**Kick-off: multi-cup vacuum gripper for circuit boards**

Our customers' small robot arms handle circuit boards and other flat, drilled parts. The holes fall in different places on every job, and operators lose time moving suction cups around them. We need a passive multi-cup vacuum gripper that picks from above without being set up for each board. We plan 1,500 a year.

**Work**
- Carry 1.1 kg with the gripping face fully covered, and 0.5 kg with half of it covered. The static hold must be four times the weight.
- Each cup must be able to seal on a clear patch 6 mm across.
- Follow boards bowed by 0.4 mm across the face.
- Nothing hard may touch the board, even with the face pressed in by 1 mm.
- The contact surface must not charge the board.

**Size**
- At most 66 x 48 x 20 mm, and 75 g.

**Arm side**
- The adapter plate is flat. Four M3 screws, 20 mm apart along the gripper's length and 26 mm across it, reach 4.5 mm into the gripper.
- Two 3 mm pins to ISO 2338 stand out 4.5 mm. They are 42 mm apart lengthwise, on a line 2 mm off centre.
- Air comes through a central G1/8 fitting (ISO 228), with a stud up to 8 mm long.

**Air**
- The cell supplies 60 kPa of vacuum, 60 L/min of free flow, and 25 L/min while holding 60 kPa. The hold must survive uncovered cups on that supply.
- The same line gives a puff of air for release.

**Duty and surroundings**
- Two shifts, a pick about every six seconds, indoors, with drilling dust and glass fibre on the boards.
- The contact surface will wear. An operator must be able to change it on the robot without tools.

Processes and suppliers are open.

# The design

## What the board asks of the air

The hold must be 1.1 × 9.81 × 4 = 43 N. At 60 kPa (0.06 N/mm²) that takes 720 mm² of sealed area. A cup that seals on a 6 mm patch needs a lip of about 5 mm, sealing on about 4 mm: 12.6 mm² × 0.06 = 0.75 N. So I need at least 58 cups.

The worst case for air is a bare face. Every cup is open, and the supply must still hold 60 kPa with 25 L/min.

## Choosing cups and valves

| Choice | Option | At the brief's limits | Verdict |
|---|---|---|---|
| Cup | 20 cups of 10 mm | 76 N if they seal on 9 mm, but none fits a 6 mm patch | out |
| | 102 cups of 4 mm | Enough hold, but shutting 102 ball valves at 0.7 L/min each takes 71 L/min, against 60 | out |
| | 59 cups of 5 mm | 44 N | chosen |
| Open cups | Plain 0.8 mm outlets | 0.5 mm² × 200 m/s = 6 L/min each; 30 open cups draw 180 L/min | out |
| | Fixed 0.03 mm² restrictors | 21 L/min in all, but a board leak of equal area costs a cup half its vacuum or more | out |
| | Ball valve with a small bleed | 21 L/min when shut, 0.8 mm outlet when open | chosen |
| Rubber | 59 separate cups | 59 pieces to change on the robot | out |
| | One moulded pad | One piece to peel off | chosen |

The grid has nine columns at 6.5 mm and seven rows at 6 mm. Screws take four of the 63 places. Every second row is shifted by 1.3 mm, so the pad goes on only one way.

## A ball that air can lift

The cups point down, so gravity rests each ball on a screen and air drawn through an open cup lifts it to its seat. The bore is 2.4 mm at the seat, and its draft widens it to 2.44 mm round the resting 2 mm ball, which leaves 1.52 mm² for the air. At 0.7 L/min the air there moves at 7.7 m/s. Its 36 Pa of dynamic pressure on 3.14 mm² gives 0.11 mN, against a glass ball's weight of 0.10 mN. All 59 therefore shut at about 41 L/min, and the supply gives 60. A steel ball weighs three times as much and would need about 72 L/min.

A covered cup draws almost nothing, so its ball stays down and the cup gets the full vacuum. If the ball has already shut, a vee notch in the seat, 0.3 wide and 0.2 deep, empties the cup once it seals, and the ball drops. The notch passes 0.03 mm² × 200 m/s = 0.36 L/min, or 21 L/min for all 59.

The screen is 200 mesh cloth with 0.075 mm openings. It stops the ball and keeps out grains that could block the notch. Release air blows it clean outward.

## The stack, from fitting to lip

The fitting sets the height: 8 mm of stud, 1 mm for air above it, 1.6 mm of valve deck, 2.2 mm of rubber and 5 mm of cup make 17.8 mm.

The base has a chamber 1.5 mm deep, which leaves a 4 mm floor. The mounting holes are drilled to 7 mm and would break into the vacuum, so they sit under bosses that rise to 8 mm. The port and the pin holes have bosses too.

The valve plate closes the chamber. Its rim squeezes a 2 mm gasket by 0.5 mm. Vacuum can press the plate down with up to 55 × 38.5 × 0.06 = 127 N, which the seals and four domes on the chamber floor carry.

## Holding the plate while the pad comes off

The pad must come off without opening the vacuum seals, so the screws clamp the plate through four sleeves.

- Each sleeve's foot stops on the metal of the base, so the screw can't crush the plastic. At 0.4 N m the screw pulls about 0.4 / (0.2 × 0.003) = 670 N. On the foot's 5.2 mm² that is 129 MPa, against a yield of about 240.
- A flange of 7.4 mm holds the plate down.
- An O-ring round the sleeve is squeezed from 1.5 to 1.2 mm and shuts the screw hole off from the chamber.
- The pad's eyes button into a waist 0.5 mm deep.
- Left bare, the sleeve drains charge from the pad into the screw, and masked M3 threads pass it through the base to the arm. Anodised all over, the metal would give no sure path, and the plastic plate gives none. Even if all 30 mm of rubber from a middle lip to a sleeve were as thin as the neck's 3.5 mm², a grade of 10⁵ Ω m would give 0.030 / (3.5 × 10⁻⁶) × 10⁵ = 0.9 GΩ. From 100 pF, nearly two thirds of the charge then drains every 0.09 s, against six seconds between picks.

The pull of the board runs from lips and stems through the sockets into the valve plate, then through flanges, sleeves and screws to the base and the arm. At 44 N each flange takes 11 N.

## Soft lips on a firm stem

The neck is about 3 mm across round a 1.7 mm mouth, thin enough to act as a hinge. The stem below has a 1.25 mm wall and stops the cup from folding.

Each cup has its own socket, stretched by 0.4 mm over a nipple, so an open cup can't vent its neighbours. The nipple is 4.1 mm across and the lip seals on 4 mm. The vacuum therefore holds the cup on with 0.79 N, while the board can pull with 0.75 N.

## Pieces at 1,500 a year

| Piece | Count | Material | Process, and what it asks |
|---|---|---|---|
| Base | 1 | aluminium 6061-T6 | milled from both faces, anodised with the M3 threads masked; rounded pocket corners |
| Cup pad | 1 | silicone, antistatic (10⁵ Ω m at most), 50 Shore A | compression moulded; lips must peel out past the necks |
| Gasket | 1 | silicone sheet, 40 Shore A | die cut; a flat frame |
| Valve plate | 1 | PBT-GF30 | injection moulded; draft, no undercuts, cored underside |
| Sleeve | 4 | aluminium 6061-T6 | turned, left bare; round throughout |
| Valve ball | 59 | glass | bought, 2 mm |
| Filter screen | 59 | stainless steel 304 | bought, 3 mm disc |
| O-ring | 4 | rubber NBR | bought, 4.5 x 1.5 |
| Screw | 4 | stainless steel 304 | bought, M3 x 14, low head, locking patch |

The gripper has no cables. The only hose joins at the G1/8 port, and it should be an 8 mm one. A flow sensor for this hose must be packed with each gripper; it isn't in the model or the list above yet.

## Putting it together and changing the pad

1. Lay the gasket in the base.
2. With the nipples up, drop a ball and then a screen into each valve. Heat-stake all the rims over the screens.
3. Put the sleeves through the plate from above and the O-rings on from below.
4. Set this unit on the base and tighten the four screws. If it is turned end for end, two of its domes land on the pin bosses, 4 mm too high for the screws to take hold.
5. Push the pad on last. It passes over the screw heads, so it can be changed with the gripper on the arm.

## Check against the brief

| Target | Verdict |
|---|---|
| 1.1 kg, full cover | not yet shown: 44.5 / 4 / 9.81 = 1.13 kg if the lips seal on 4 mm, which must be measured; under 3.94 mm the lips must be widened |
| 0.5 kg, half cover | not yet shown: 0.56 kg on 29 cups if the open cups' valves shut and the lips seal on 4 mm; both must be tested |
| 6 mm patch | met: 5 mm lip |
| 0.4 mm bow | to be tested; I expect 0.5 to 1 mm of give |
| Nothing hard touches | met: screw heads lie 2.1 mm below the lips, 1.1 mm when pressed |
| No charging | to be tested: the pad is antistatic, and charge drains through bare sleeves, screws, masked threads and arm, by calculation over 0.9 GΩ at most; the resistance to earth must be measured before release |
| 66 x 48 x 20 mm | met: 59.5 x 43 x 17.8 |
| 75 g | met on an estimate of 60 g |
| Screws, pins, fitting | met: 5 mm of full thread, 5 mm pin holes, port tapped through 8 mm |
| Hold with open cups | to be tested; 41 L/min to shut all valves, then 21 L/min |
| Dust | to be tested; finer grains pass up the hose, which needs a filter; the buyer must say whether the cell has one |
| Pad change without tools | to be tested: nothing needs a tool, but I expect a push of about 100 N |
| Two-shift duty | pad life to be tested |

These limits and open points remain:

- The valves rely on gravity, so the gripper must work face down.
- The full-cover payload has only 3% in hand beyond its factor of four.
- Shut valves let the vacuum rise with no board present, so a vacuum switch can't prove a pick, and a poorly held board could drop on someone. This hazard stays open until the flow sensor is added to the parts and the buyer, whose answer isn't in yet, has fitted it in the cell's hose beside the switch. A lift may then be cleared only at 60 kPa and once the flow has fallen far enough from its bare-face value just before touching the board. Before release, that fall must be tested also with dust in the notches: a bare face draws 21 L/min, a half-covered one 30 × 0.36 = 11 L/min.
- The screens can be brushed clean with the pad off, but a damaged one means a new valve plate.
- The plate's rim will creep. I estimate 0.12 mm of lift, which leaves 19% squeeze on the gasket. A leak test on an aged unit must confirm the seal before release.
- Release air must be regulated. A socket grips with perhaps 1 N, which 76 kPa under a blocked cup would overcome, so the grip must be measured before the limit is set, and the board's release tested at that limit.

design.py (build123d, millimetres) builds the pieces and their assembly, and ends with product, the parts list, where each made piece names the folder of its shop programs. Its other words: bodies: what moves as one, the first standing still; joins: how the copies of a body hold; joints: a tree, each at 0 in the pose drawn; holds_by: the pair that keeps a setting, or hand, or load; stops: copies that meet at the end of a range; order: each copy with the way it comes from, and how far; show: about six seconds of the product at work; set: formed after fitting; part_of: the larger machine; limbs: a latch, tab or flap that bends as part of its piece; yearly: how many are made in a year; spec: the ratings, loads, sizes and flows of such a product; tools: tool points with their payload.

FILE: design.py
"""Multi-cup vacuum gripper: 59 silicone cups, each with its own ball check valve, on one chamber."""
import math

from build123d import *


# Grid: every second row is set to the left, and screws take four of the places
COLUMNS, ROWS = 9, 7
PITCH, ROW_PITCH, STAGGER = 6.5, 6, 1.3
SCREW_COLUMNS, SCREW_ROWS = (1, 7), (1, 5)

# Base
BASE_L, BASE_W, BASE_H, BASE_R = 59.5, 43, 5.5, 1.5
REBATE_W, REBATE_H = 0.6, 0.9
CHAMBER_L, CHAMBER_W, CHAMBER_DEPTH, CHAMBER_R = 57.7, 41.2, 1.5, 1.7  # the gasket lies on its floor, along the wall
ISLAND_D = 7.6  # lands for the O-rings
BOSS_Z, HOLE_BOSS_D = 8, 6  # bosses over the port and the blind holes rise into the valve plate's hollow
PORT_D, PORT_PITCH, PORT_BOSS_D = 9.728, 0.907, 13  # G1/8 to ISO 228, tapped through
STUD_L, STUD_GAP = 8, 1  # the longest stud end of ISO 1179, and the air's way over it
MOUNT_X, MOUNT_Y, MOUNT_THREAD, MOUNT_DRILL = 20, 26, 5, 7  # four blind M3 with 5 of full thread, for screws that go 4.5 deep
DOWEL_D, DOWEL_DEPTH, DOWEL_CORE, DOWEL_DRILL = 3, 5, 2.8, 5.8  # two H7 holes for ISO 2338 pins in the arm's adapter
DOWEL_X, DOWEL_Y = 42, -2  # off the centre line, so that the gripper goes on one way only
SEAT_D, SEAT_DEPTH = 4.8, 0.8  # pilot and stop of a sleeve
M3, M3_PITCH, M3_CORE, TAP_LEAD = 3, 0.5, 2.5, 2.2  # the tap's lead in pitches
LEAD_IN, THREAD_LEAD = 0.3, 0.15

# Gasket: a flat frame between the chamber's floor and the valve plate's rim
GASKET_T, GASKET_W, GASKET_PLAY, GASKET_SQUEEZE = 2, 3, 0.1, 0.5

# Cup pad
PAD_L, PAD_W, PAD_H, PAD_R, PAD_DRAFT, PAD_EDGE_R = 59.3, 42.8, 7.3, 1.4, 1.5, 0.3
CUP_H = 5
STEM_D, STEM_FOOT_D, STEM_H = 4.7, 4.8, 2.3
NECK_D, NECK_H, NECK_R = 2.7, 3.6, 0.15
LIP_D, LIP_EDGE, LIP_LAND = 5, 0.25, 0.25
MOUTH_D, FUNNEL_DEPTH = 1.7, 1.2
WEB_W, WEB_H = 1.2, 1.5  # ribs from stem to stem
COLLAR_D, COLLAR_BORE, COLLAR_H = 7.8, 6.5, 0.9
STEM_BORE, THROAT_H = 2.2, 3
SKIRT_PLAY = 0.1  # the skirt drops straight over the valve plate
SOCKET_STRETCH, EYE_STRETCH, EYE_LEAD = 0.4, 0.2, 0.6  # sockets seal on the nipples, eyes button into the sleeves' waists

# Valve plate
PLATE_L, PLATE_W, PLATE_R, PLATE_WALL, PLATE_DRAFT = 57.6, 41.1, 1, 1.6, 1
RIM_T, RIM_FOOT_R, RIB_T, RIB_R, RIB_X, RIB_Y = 1.3, 0.5, 1.2, 0.6, 32, 17  # the ribs tie the sleeves' bosses to the rim
BOSS_D, BOSS_BORE, ROOT_R = 9, 5, 0.3
DOME_D, KEY_Y = 2, 3  # turned end for end, the two key domes land on the dowel bosses, 4 too high for the screws
NIPPLE_D, NIPPLE_H = 4.1, 1.85  # wider than a lip seals, so the vacuum holds a cup on harder than it holds the work
NIPPLE_LEAD, TIP_D = 0.4, 3.8
STAKE_BORE, STAKE_H, CREST_D = 2.4, 0.25, 3.5  # each nipple's rim is heat-staked over its screen, which shuts the ball in
BALL_D, BALL_TRAVEL, VALVE_BORE, OUTLET_D, SEAT_ANGLE = 2, 0.8, 2.4, 0.8, 90
BLEED_W, BLEED_DEPTH, BLEED_FLOOR = 0.3, 0.2, 0.2  # vee notch in each seat, passes 0.36 L/min and a grain of 0.15

# Filter screen: wire cloth of 200 mesh, twice as fine as the notch; it also stops the ball
SCREEN_D, SCREEN_PLAY = 3, 0.1
MESH_OPENING, MESH_WIRE = 0.075, 0.05

# Sleeve and screw
SLEEVE_D, SLEEVE_PROUD, SLEEVE_EDGE = 6, 1.7, 0.1
SLEEVE_BORE, SPIGOT_PLAY, SPIGOT_LEAD = 3.2, 0.1, 0.3
FLANGE_D, FLANGE_T, FLANGE_PLAY = 7.4, 0.8, 0.3  # sunk in the valve plate, which it holds down
WAIST_D, WAIST_H = 5, 1.1
ORING_BORE, ORING_CORD, ORING_GAP = 4.5, 1.5, 1.2  # shuts each screw hole off from the chamber, squeezed by a fifth
HEAD_D, HEAD_H, HEAD_RIM, HEAD_EDGE_R = 5.5, 1.2, 0.5, 0.3  # low pan head, a supplier's size outside ISO 7045
CROSS_D, CROSS_W, CROSS_FOOT_D, CROSS_DEPTH = 3, 0.7, 1, 1.6  # recess PH1
SCREW_L = 14  # 4.2 in the base, tightened to 0.4 N m

# Rating: each lip seals on 4 mm, so 59 hold 44 N at 60 kPa; a quarter of that may be moved.
# Cups down, 0.7 L/min lifts a glass ball of 0.1 mN, so 41 L/min shuts all valves; they then pass 21 L/min in all.
# The source draws 60 L/min through an 8 mm hose.
LIP_TILT = 10  # degrees each way
VACUUM_BAR, SEAL_D, SAFETY = 0.6, 4, 4

# Heights above the back face
DECK_Z = BASE_H + PAD_H
LIP_Z = DECK_Z + CUP_H
FLOOR_Z = BASE_H - CHAMBER_DEPTH
PLATE_Z = FLOOR_Z + GASKET_T - GASKET_SQUEEZE
RIM_H = STUD_L + STUD_GAP - PLATE_Z
PLATE_H = RIM_H + PLATE_WALL
DECK = DECK_Z - PLATE_Z - PLATE_H
SCREEN_T = 2 * MESH_WIRE
SCREEN_Z = PLATE_Z + PLATE_H + NIPPLE_H - STAKE_H - SCREEN_T
BALL_Z = SCREEN_Z - BALL_TRAVEL - BALL_D / 2
SLEEVE_Z = BASE_H - SEAT_DEPTH
HEAD_Z = DECK_Z + SLEEVE_PROUD
SLEEVE_L = HEAD_Z - SLEEVE_Z
SPIGOT_D, SPIGOT_L = SEAT_D - SPIGOT_PLAY, PLATE_Z + PLATE_H - FLANGE_T - SLEEVE_Z
MOUNT_TAP = MOUNT_THREAD + TAP_LEAD * M3_PITCH
GASKET_OUTSIDE = (CHAMBER_L - 2 * GASKET_PLAY, CHAMBER_W - 2 * GASKET_PLAY, CHAMBER_R - GASKET_PLAY)
GASKET_INSIDE = (GASKET_OUTSIDE[0] - 2 * GASKET_W, GASKET_OUTSIDE[1] - 2 * GASKET_W, GASKET_OUTSIDE[2])


def grid_place(column, row):
    return ((column - (COLUMNS - 1) / 2) * PITCH + (-1) ** row * STAGGER / 2, (row - (ROWS - 1) / 2) * ROW_PITCH)


SCREWS = [grid_place(c, r) for r in SCREW_ROWS for c in SCREW_COLUMNS]
CUPS = [grid_place(c, r) for r in range(ROWS) for c in range(COLUMNS) if grid_place(c, r) not in SCREWS]
MOUNTS = [(math.copysign(MOUNT_X / 2, x), math.copysign(MOUNT_Y / 2, y)) for x, y in SCREWS]
DOWELS = [(side * DOWEL_X / 2, DOWEL_Y) for side in (-1, 1)]
DOMES = [(0, side * RIB_Y / 2) for side in (-1, 1)] + [(x, KEY_Y) for x, _ in DOWELS]
ON_FLOOR = (Align.CENTER, Align.CENTER, Align.MIN)
HANGING = (Align.CENTER, Align.CENTER, Align.MAX)


def tan(degrees):
    return math.tan(math.radians(degrees))


def make_base():
    with BuildPart() as base:
        with BuildSketch():
            RectangleRounded(BASE_L - 2 * REBATE_W, BASE_W - 2 * REBATE_W, BASE_R - REBATE_W)
        extrude(amount=REBATE_H)
        with BuildSketch(Plane.XY.offset(REBATE_H)):
            RectangleRounded(BASE_L, BASE_W, BASE_R)
        extrude(amount=BASE_H - REBATE_H)
        # vacuum chamber, with a lead-in for the gasket
        with BuildSketch(Plane.XY.offset(BASE_H)):
            RectangleRounded(CHAMBER_L, CHAMBER_W, CHAMBER_R)
        extrude(amount=-CHAMBER_DEPTH, mode=Mode.SUBTRACT)
        chamfer(base.faces().sort_by(Axis.Z)[-1].inner_wires()[0].edges(), LEAD_IN)
        # islands, and the bosses over port, mounting holes and dowel holes
        with BuildSketch(Plane.XY.offset(FLOOR_Z)):
            for screw, mount in zip(SCREWS, MOUNTS):
                SlotCenterPoint((Vector(screw) + Vector(mount)) / 2, screw, ISLAND_D)
        extrude(amount=CHAMBER_DEPTH)
        with BuildSketch(Plane.XY.offset(FLOOR_Z)):
            Circle(PORT_BOSS_D / 2)
            with Locations(*MOUNTS, *DOWELS):
                Circle(HOLE_BOSS_D / 2)
        extrude(amount=BOSS_Z - FLOOR_Z)
        # sleeve seats over through threads: a lead-in at the mouth, and a flat floor under the sleeve's whole foot
        with Locations(*[(x, y, BASE_H) for x, y in SCREWS]):
            CounterBoreHole(M3 / 2, SEAT_D / 2, SEAT_DEPTH)
            Cone(SEAT_D / 2, SEAT_D / 2 + LEAD_IN, LEAD_IN, align=HANGING, mode=Mode.SUBTRACT)
        # vacuum port: a fitting, or an O-ring in the adapter, seals on the flat back round it
        with Locations(Rotation(180, 0, 0)):
            CounterSinkHole(PORT_D / 2, PORT_D / 2 + THREAD_LEAD, BOSS_Z, 90)
        # blind mounting threads, and the mouths of all threads in the back
        with Locations(*MOUNTS, *SCREWS):
            Cone(M3 / 2 + THREAD_LEAD, M3 / 2, THREAD_LEAD, align=ON_FLOOR, mode=Mode.SUBTRACT)
        with Locations(*MOUNTS):
            Cylinder(M3 / 2, MOUNT_TAP, align=ON_FLOOR, mode=Mode.SUBTRACT)
            Cylinder(M3_CORE / 2, MOUNT_DRILL, align=ON_FLOOR, mode=Mode.SUBTRACT)
        # reamed dowel holes
        with Locations(*DOWELS):
            Cone(DOWEL_D / 2 + LEAD_IN, DOWEL_D / 2, LEAD_IN, align=ON_FLOOR, mode=Mode.SUBTRACT)
            Cylinder(DOWEL_D / 2, DOWEL_DEPTH, align=ON_FLOOR, mode=Mode.SUBTRACT)
            Cylinder(DOWEL_CORE / 2, DOWEL_DRILL, align=ON_FLOOR, mode=Mode.SUBTRACT)
    return base.part


def make_gasket():
    with BuildPart() as gasket:
        with BuildSketch():
            RectangleRounded(*GASKET_OUTSIDE)
            RectangleRounded(*GASKET_INSIDE, mode=Mode.SUBTRACT)
        extrude(amount=GASKET_T)
    return gasket.part


def cup_body():
    """Stem, shoulder, neck and flared lip of one cup, standing on the deck."""
    with BuildPart() as cup:
        with BuildSketch(Plane.XZ):
            with BuildLine():
                stem = Polyline((0, 0), (STEM_FOOT_D / 2, 0), (STEM_D / 2, STEM_H))
                TangentArc(stem @ 1, (NECK_D / 2, NECK_H), tangent=stem % 1)
                Polyline((NECK_D / 2, NECK_H), (LIP_D / 2, CUP_H - LIP_EDGE), (LIP_D / 2, CUP_H), (0, CUP_H), (0, 0))
            make_face()
            fillet(vertices().sort_by_distance((NECK_D / 2, NECK_H, 0))[0], NECK_R)
        revolve(axis=Axis.Z)
    return cup.part


def cup_passage():
    """The hollow of one cup: socket for the nipple, stem bore, mouth and funnel."""
    socket_r, roof = (NIPPLE_D - SOCKET_STRETCH) / 2, NIPPLE_H - DECK
    with BuildPart() as passage:
        with BuildSketch(Plane.XZ):
            Polygon((0, -DECK), (socket_r + NIPPLE_LEAD, -DECK), (socket_r, NIPPLE_LEAD - DECK), (socket_r, roof - NIPPLE_LEAD),
                    ((TIP_D - SOCKET_STRETCH) / 2, roof), (STEM_BORE / 2, roof), (STEM_BORE / 2, STEM_H),
                    (MOUTH_D / 2, THROAT_H), (MOUTH_D / 2, CUP_H - FUNNEL_DEPTH), (LIP_D / 2 - LIP_LAND, CUP_H),
                    (0, CUP_H), align=None)
        revolve(axis=Axis.Z)
    return passage.part


def make_cup_pad():
    cup, passage = cup_body(), cup_passage()
    eye_r = (WAIST_D - EYE_STRETCH) / 2
    with BuildPart() as pad:
        with BuildSketch():
            RectangleRounded(PAD_L, PAD_W, PAD_R)
        extrude(amount=PAD_H, taper=PAD_DRAFT)
        fillet(pad.edges().group_by(Axis.Z)[-1], PAD_EDGE_R)
        # room for the valve plate, open below, with a lead-in
        with BuildSketch():
            RectangleRounded(PLATE_L + 2 * SKIRT_PLAY, PLATE_W + 2 * SKIRT_PLAY, PLATE_R + SKIRT_PLAY)
        extrude(amount=PAD_H - DECK, mode=Mode.SUBTRACT)
        chamfer(pad.faces().sort_by(Axis.Z)[0].inner_wires()[0].edges(), LEAD_IN)
        # a round-topped rib along each row
        for row in range(ROWS):
            with BuildSketch(Plane.YZ.offset(grid_place(0, row)[0])):
                with Locations((grid_place(0, row)[1], PAD_H)):
                    Rectangle(WEB_W, WEB_H - WEB_W / 2, align=(Align.CENTER, Align.MIN))
                    with Locations((0, WEB_H - WEB_W / 2)):
                        Circle(WEB_W / 2)
            extrude(amount=(COLUMNS - 1) * PITCH)
        # collars round the sleeves, and the eyes that button into their waists
        with Locations(*[(x, y, PAD_H) for x, y in SCREWS]):
            Cylinder(COLLAR_D / 2, COLLAR_H, align=ON_FLOOR)
            Cylinder(COLLAR_BORE / 2, WEB_H, align=ON_FLOOR, mode=Mode.SUBTRACT)
            CounterBoreHole(eye_r, SLEEVE_D / 2, DECK - WAIST_H, DECK)
        with Locations(*[(x, y, PAD_H - DECK) for x, y in SCREWS]):
            Cone(eye_r + EYE_LEAD, eye_r, EYE_LEAD, align=ON_FLOOR, mode=Mode.SUBTRACT)
        # cups
        with Locations(*[(x, y, PAD_H) for x, y in CUPS]):
            add(cup)
            add(passage, mode=Mode.SUBTRACT)
    return pad.part


def nipple(staked):
    """Plain spigot that one cup's socket is stretched over. Its rim is moulded upright, and staked in over the screen."""
    ledge, recess_r, r = SCREEN_Z - PLATE_Z, (SCREEN_D + SCREEN_PLAY) / 2, NIPPLE_D / 2
    fold, tip = ledge + SCREEN_T, PLATE_H + NIPPLE_H
    rim = [(TIP_D / 2, tip), (STAKE_BORE / 2, tip), (STAKE_BORE / 2, fold), (recess_r, fold)]
    if not staked:  # the same volume, as a tapered ring on the tip
        root_r, crest_r = TIP_D / 2, CREST_D / 2
        ring = (root_r ** 2 + root_r * crest_r + crest_r ** 2) / 3 - recess_r ** 2
        crest = tip + STAKE_H * (recess_r ** 2 - STAKE_BORE ** 2 / 4) / ring
        rim = [(root_r, tip), (crest_r, crest), (recess_r, crest)]
    with BuildPart() as spigot:
        with BuildSketch(Plane.XZ):
            Polygon((0, RIM_H), (r + (tip - NIPPLE_LEAD - RIM_H) * tan(PLATE_DRAFT / 2), RIM_H), (r, tip - NIPPLE_LEAD), *rim,
                    (recess_r, ledge), (0, ledge), align=None)
        revolve(axis=Axis.Z)
    return spigot.part


def valve_passage():
    """The hollow of one valve: ball bore, seat with its bleed notch, and outlet."""
    slope = tan(SEAT_ANGLE / 2)
    apex = BALL_Z - PLATE_Z - BALL_D / 2 / math.sin(math.radians(SEAT_ANGLE / 2))
    ledge = SCREEN_Z - PLATE_Z
    seat_top, seat_foot = apex + VALVE_BORE / 2 / slope, apex + OUTLET_D / 2 / slope
    mouth_r = VALVE_BORE / 2 + (ledge - seat_top) * tan(PLATE_DRAFT)
    with BuildPart() as passage:
        # the notch runs up the seat, under the ball
        keel = BLEED_DEPTH / math.sin(math.radians(SEAT_ANGLE / 2))
        with BuildSketch(Plane.YZ):
            Polygon((0, apex - keel), (BLEED_W, apex + keel), (-BLEED_W, apex + keel), align=None)
        extrude(amount=BALL_D / 2 * math.hypot(1, 1 / slope), dir=(slope, 0, 1))
        split(bisect_by=Plane.XY.offset(RIM_H + BLEED_FLOOR))
        with BuildSketch(Plane.XZ):
            Polygon((0, RIM_H), (OUTLET_D / 2, RIM_H), (OUTLET_D / 2, seat_foot),
                    (VALVE_BORE / 2, seat_top), (mouth_r, ledge), (0, ledge), align=None)
        revolve(axis=Axis.Z)
    return passage.part


def hollow(outline, depth):
    """One drafted hollow under the valve plate's deck, with rounded roots."""
    with BuildPart() as room:
        extrude(outline, amount=depth, dir=(0, 0, 1))
        draft(room.faces() - room.faces().filter_by(Plane.XY), Plane.XY.offset(outline.center().Z), PLATE_DRAFT)
        fillet(room.edges().group_by(Axis.Z)[-1], ROOT_R)
    return room.part


def make_valve_plate(staked=True):
    spigot, passage = nipple(staked), valve_passage()
    boss_end, lean = BASE_H + ORING_GAP - PLATE_Z, tan(PLATE_DRAFT)
    bore_h, dome_h = PLATE_H - FLANGE_T - boss_end, PLATE_Z + RIM_H - FLOOR_Z
    hollow_l, hollow_w = PLATE_L - 2 * RIM_T, PLATE_W - 2 * RIM_T
    with BuildPart() as plate:
        # deck and rim, both drafted from the deck's underside
        with BuildSketch(Plane.XY.offset(RIM_H)):
            RectangleRounded(PLATE_L, PLATE_W, PLATE_R)
        extrude(amount=PLATE_WALL, taper=PLATE_DRAFT)
        extrude(plate.faces().sort_by(Axis.Z)[0], amount=RIM_H, taper=PLATE_DRAFT)
        chamfer(plate.edges().group_by(Axis.Z)[-1], LEAD_IN)
        # the rim's rounded foot presses into the gasket, and the air passes under ribs and bosses
        with BuildSketch():
            RectangleRounded(hollow_l, hollow_w, RIB_R)
        extrude(amount=boss_end, taper=PLATE_DRAFT, mode=Mode.SUBTRACT)
        fillet(plate.edges().group_by(Axis.Z)[0], RIM_FOOT_R)
        # cored out between the ribs and the bosses that press the O-rings
        with BuildSketch(Plane.XY.offset(boss_end), mode=Mode.PRIVATE) as cells:
            Rectangle(hollow_l - 2 * boss_end * lean, hollow_w - 2 * boss_end * lean)
            with Locations((-STAGGER / 2, 0)), GridLocations(RIB_X, 0, 2, 1):
                Rectangle(RIB_T, PLATE_W, mode=Mode.SUBTRACT)
            with GridLocations(0, RIB_Y, 1, 2):
                Rectangle(PLATE_L, RIB_T, mode=Mode.SUBTRACT)
            with Locations(*SCREWS):
                Circle(BOSS_D / 2, mode=Mode.SUBTRACT)
            fillet(vertices(), RIB_R - boss_end * lean)
        add([hollow(cell, RIM_H - boss_end) for cell in cells.sketch.faces()], mode=Mode.SUBTRACT)
        # domes that stand on the chamber's floor
        with Locations(*[(x, y, RIM_H) for x, y in DOMES]):
            Cone(DOME_D / 2, DOME_D / 2 + dome_h * lean, dome_h, align=HANGING)
        # sleeve holes, counterbored for the flanges
        with Locations(*[(x, y, boss_end) for x, y in SCREWS]):
            Cone(BOSS_BORE / 2 + bore_h * tan(PLATE_DRAFT / 2), BOSS_BORE / 2, bore_h, align=ON_FLOOR, mode=Mode.SUBTRACT)
        with Locations(*[(x, y, PLATE_H) for x, y in SCREWS]):
            sink_r = (FLANGE_D + FLANGE_PLAY) / 2
            Cone(sink_r, sink_r + FLANGE_T * lean, FLANGE_T, align=HANGING, mode=Mode.SUBTRACT)
        # valves
        with Locations(*CUPS):
            add(spigot)
            add(passage, mode=Mode.SUBTRACT)
    return plate.part


def make_filter_screen():
    # The weave lies flat, and is closed where the stake covers it
    pitch = MESH_OPENING + MESH_WIRE
    count = round(SCREEN_D / pitch)
    openings = [place for place in GridLocations(pitch, pitch, count, count) if place.position.length < STAKE_BORE / 2]
    with BuildPart() as screen:
        with BuildSketch():
            Circle(SCREEN_D / 2)
            with Locations(*openings):
                Rectangle(MESH_OPENING, MESH_OPENING, mode=Mode.SUBTRACT)
        extrude(amount=SCREEN_T)
    return screen.part


def make_sleeve():
    waist_z = SPIGOT_L + FLANGE_T
    with BuildPart() as sleeve:
        Cylinder(SPIGOT_D / 2, SPIGOT_L, align=ON_FLOOR)
        chamfer(sleeve.edges().group_by(Axis.Z)[0], SPIGOT_LEAD)
        # flange, waist and post
        with Locations((0, 0, SPIGOT_L)):
            Cylinder(FLANGE_D / 2, FLANGE_T, align=ON_FLOOR)
        chamfer(sleeve.edges().filter_by(GeomType.CIRCLE).group_by(SortBy.RADIUS)[-1], SLEEVE_EDGE)
        with Locations((0, 0, waist_z)):
            Cylinder(WAIST_D / 2, WAIST_H, align=ON_FLOOR)
        with Locations((0, 0, SLEEVE_L)):
            Cylinder(SLEEVE_D / 2, SLEEVE_L - waist_z - WAIST_H, align=HANGING)
        chamfer(sleeve.edges().group_by(Axis.Z)[-1], SLEEVE_EDGE)
        Hole(SLEEVE_BORE / 2)
    return sleeve.part


def make_valve_ball():
    with BuildPart() as ball:
        Sphere(BALL_D / 2)
    return ball.part


def make_o_ring():
    with BuildPart() as ring:
        Torus((ORING_BORE + ORING_CORD) / 2, ORING_CORD / 2)
    return ring.part


def make_screw():
    with BuildPart() as screw:
        with BuildSketch(Plane.XZ):
            with BuildLine():
                Polyline((0, HEAD_H), (0, -SCREW_L), (M3 / 2 - LEAD_IN, -SCREW_L), (M3 / 2, LEAD_IN - SCREW_L),
                         (M3 / 2, 0), (HEAD_D / 2, 0), (HEAD_D / 2, HEAD_RIM))
                TangentArc((0, HEAD_H), (HEAD_D / 2, HEAD_RIM), tangent=(1, 0))
            make_face()
            fillet(vertices().group_by(Axis.X)[-1].sort_by(Axis.Y)[-1], HEAD_EDGE_R)
        revolve(axis=Axis.Z)
        for plane in (Plane.XZ, Plane.YZ):
            with BuildSketch(plane):
                Polygon((-CROSS_D / 2, HEAD_H), (-CROSS_FOOT_D / 2, HEAD_H - CROSS_DEPTH),
                        (CROSS_FOOT_D / 2, HEAD_H - CROSS_DEPTH), (CROSS_D / 2, HEAD_H), align=None)
            extrude(amount=CROSS_W / 2, both=True, mode=Mode.SUBTRACT)
    return screw.part


if __name__ == "__main__":
    valve_ball, filter_screen = make_valve_ball(), make_filter_screen()
    sleeve, o_ring, screw = make_sleeve(), make_o_ring(), make_screw()
    assembly = Compound(children=[
        Location((0, 0, 0)) * make_base(),  # Base-1
        Location((0, 0, FLOOR_Z)) * make_gasket(),  # Gasket-1
        Location((0, 0, PLATE_Z)) * make_valve_plate(),  # Valve plate-1
        Location((0, 0, BASE_H)) * make_cup_pad(),  # Cup pad-1
        *[Location((x, y, BALL_Z)) * valve_ball for x, y in CUPS],  # Valve ball
        *[Location((x, y, SCREEN_Z)) * filter_screen for x, y in CUPS],  # Filter screen
        *[Location((x, y, SLEEVE_Z)) * sleeve for x, y in SCREWS],  # Sleeve
        *[Location((x, y, BASE_H + ORING_GAP / 2)) * o_ring for x, y in SCREWS],  # O-ring
        *[Location((x, y, HEAD_Z)) * screw for x, y in SCREWS],  # Screw
    ])

NUMBERS = range(1, len(CUPS) + 1)
BALLS, SCREENS = [f"Valve ball-{n}" for n in NUMBERS], [f"Filter screen-{n}" for n in NUMBERS]
UP, DOWN = [0, 0, 1], [0, 0, -1]
GRIP_N = len(CUPS) * math.pi / 4 * SEAL_D ** 2 * VACUUM_BAR / 10
MIDDLE = len(CUPS) // 2


def at_each_screw(piece):
    return [f"{piece}-{n + 1}" for n in range(len(SCREWS))]


def lips(angle):
    return {f"lip {n}": angle for n in NUMBERS}


def valves(lift, covered=lambda x: True):
    return {f"valve {n}": lift for n, (x, y) in zip(NUMBERS, CUPS) if covered(x)}


product = {
    "name": "Multi-cup vacuum gripper with check valves",
    "yearly": 1500,
    "part_of": "robot arm",
    "pieces": {
        "Base": {"folder": "base", "material": "aluminium 6061-T6", "finish": "#2e323a anodised aluminium",  # M3 threads masked, to drain charge
                 "threads": [*({"male": False, "d": M3, "pitch": M3_PITCH, "from": [x, y, SLEEVE_Z], "to": [x, y, 0]} for x, y in SCREWS),
                             *({"male": False, "d": M3, "pitch": M3_PITCH, "from": [x, y, 0], "to": [x, y, MOUNT_THREAD]} for x, y in MOUNTS),
                             {"male": False, "d": PORT_D, "pitch": PORT_PITCH, "from": [0, 0, 0], "to": [0, 0, BOSS_Z]}]},
        "Cup pad": {"folder": "cup_pad", "material": "silicone", "finish": "#1c56c8 rubber"},  # an antistatic grade of 50 Shore A
        "Gasket": {"folder": "gasket", "material": "silicone", "finish": "black rubber"},  # sheet of 40 Shore A
        "Valve plate": {"folder": "valve_plate", "material": "PBT-GF30", "finish": "black plastic", "set": True},
        "Filter screen": {"bought": "filter disc 3 mm, woven stainless wire mesh, 200 mesh, 0.075 mm opening",
                          "material": "stainless steel 304", "finish": "stainless steel", "grams": 0.002},
        "Sleeve": {"folder": "sleeve", "material": "aluminium 6061-T6", "finish": "aluminium"},  # bare, to drain charge from the pad
        "Valve ball": {"bought": "precision ball 2 mm, soda-lime glass, grade 100", "material": "glass", "finish": "clear", "grams": 0.0105},
        "O-ring": {"bought": "ORING 4.5x1.5", "material": "rubber NBR", "finish": "black rubber"},
        "Screw": {"bought": "low pan head screw M3x14, cross recess PH1, stainless A2, with locking patch",
                  "material": "stainless steel 304", "finish": "stainless steel", "grams": 0.9,
                  "threads": [{"male": True, "d": M3, "pitch": M3_PITCH, "from": [0, 0, 0], "to": [0, 0, -SCREW_L]}]},
    },
    "bodies": {"frame": ["Base-1"], **{f"ball {n}": [ball] for n, ball in zip(NUMBERS, BALLS)}},
    "joins": [*(["Valve plate-1", screen, "stake"] for screen in SCREENS),
              *(["Cup pad-1", sleeve, "snap"] for sleeve in at_each_screw("Sleeve"))],
    # A ball is shut on its seat at 0, and open against its screen; the air and its weight move it
    "joints": [{"name": f"valve {n}", "type": "slide", "on": "frame", "moves": f"ball {n}", "at": [x, y, BALL_Z], "axis": UP,
                "range": [0, BALL_TRAVEL], "holds_by": "load"} for n, (x, y) in zip(NUMBERS, CUPS)],
    "stops": [{"joint": f"valve {n}", "at": at, "between": [ball, stop]}
              for n, ball, screen in zip(NUMBERS, BALLS, SCREENS) for at, stop in ((0, "Valve plate-1"), (BALL_TRAVEL, screen))],
    "limbs": [{"name": f"lip {n}", "of": "Cup pad-1", "at": [x, y, DECK_Z + NECK_H], "range": [-LIP_TILT, LIP_TILT],
               "axis": list(Vector(-y, x).normalized()),
               "box": [[x - ROW_PITCH / 2, y - ROW_PITCH / 2, PAD_H + NECK_H], [x + ROW_PITCH / 2, y + ROW_PITCH / 2, PAD_H + CUP_H + 1]]}
              for n, (x, y) in zip(NUMBERS, CUPS)],
    "order": [
        {"put": ["Base-1"]},
        {"put": ["Gasket-1"], "from": UP, "travel": 10},
        {"group": "valve unit", "steps": [
            {"put": ["Valve plate-1"]},
            {"put": BALLS, "from": UP, "travel": 10},
            {"put": SCREENS, "from": UP, "travel": 10},  # all rims are then staked in one stroke
            {"put": at_each_screw("Sleeve"), "from": UP, "travel": 20},
            {"put": at_each_screw("O-ring"), "from": DOWN, "travel": 10}]},
        {"put": ["@valve unit"], "from": UP, "travel": 15},
        {"put": at_each_screw("Screw"), "from": UP, "travel": 25},
        {"put": ["Cup pad-1"], "from": UP, "travel": 15},  # the wear part goes on last, and peels off without a tool
    ],
    "tools": [{"on": "Cup pad-1", "at": [0, 0, LIP_Z], "payload_kg": round(GRIP_N / SAFETY / 9.81, 1)}],
    "show": [
        {"move": lips(LIP_TILT), "seconds": 1},
        {"move": lips(-LIP_TILT), "seconds": 1.5},
        {"move": {**lips(0), **valves(BALL_TRAVEL, lambda x: x < PITCH)}, "seconds": 1.5},
        {"move": valves(BALL_TRAVEL), "seconds": 1},
        {"move": valves(0), "seconds": 1},
    ],
    "spec": {
        "size": [BASE_L, BASE_W, LIP_Z],
        "grams": 60,
        "mates": [["Base-1", "G1/8"], ["Base-1", "M3"]],
        "loads": [{"on": "Cup pad-1", "newtons": round(GRIP_N), "way": UP}],
        # From the mouth of a cup through screen, valve and chamber to the port; all 59 are alike.
        # A shut valve still passes 0.36 L/min through its notch
        "flows": [{"of": "air", "bar": -VACUUM_BAR, "in": [*CUPS[MIDDLE], DECK_Z + THROAT_H], "out": [0, 0, BASE_H / 2],
                   "open": valves(BALL_TRAVEL), "shut": valves(0), "bore": OUTLET_D}],
    },
}
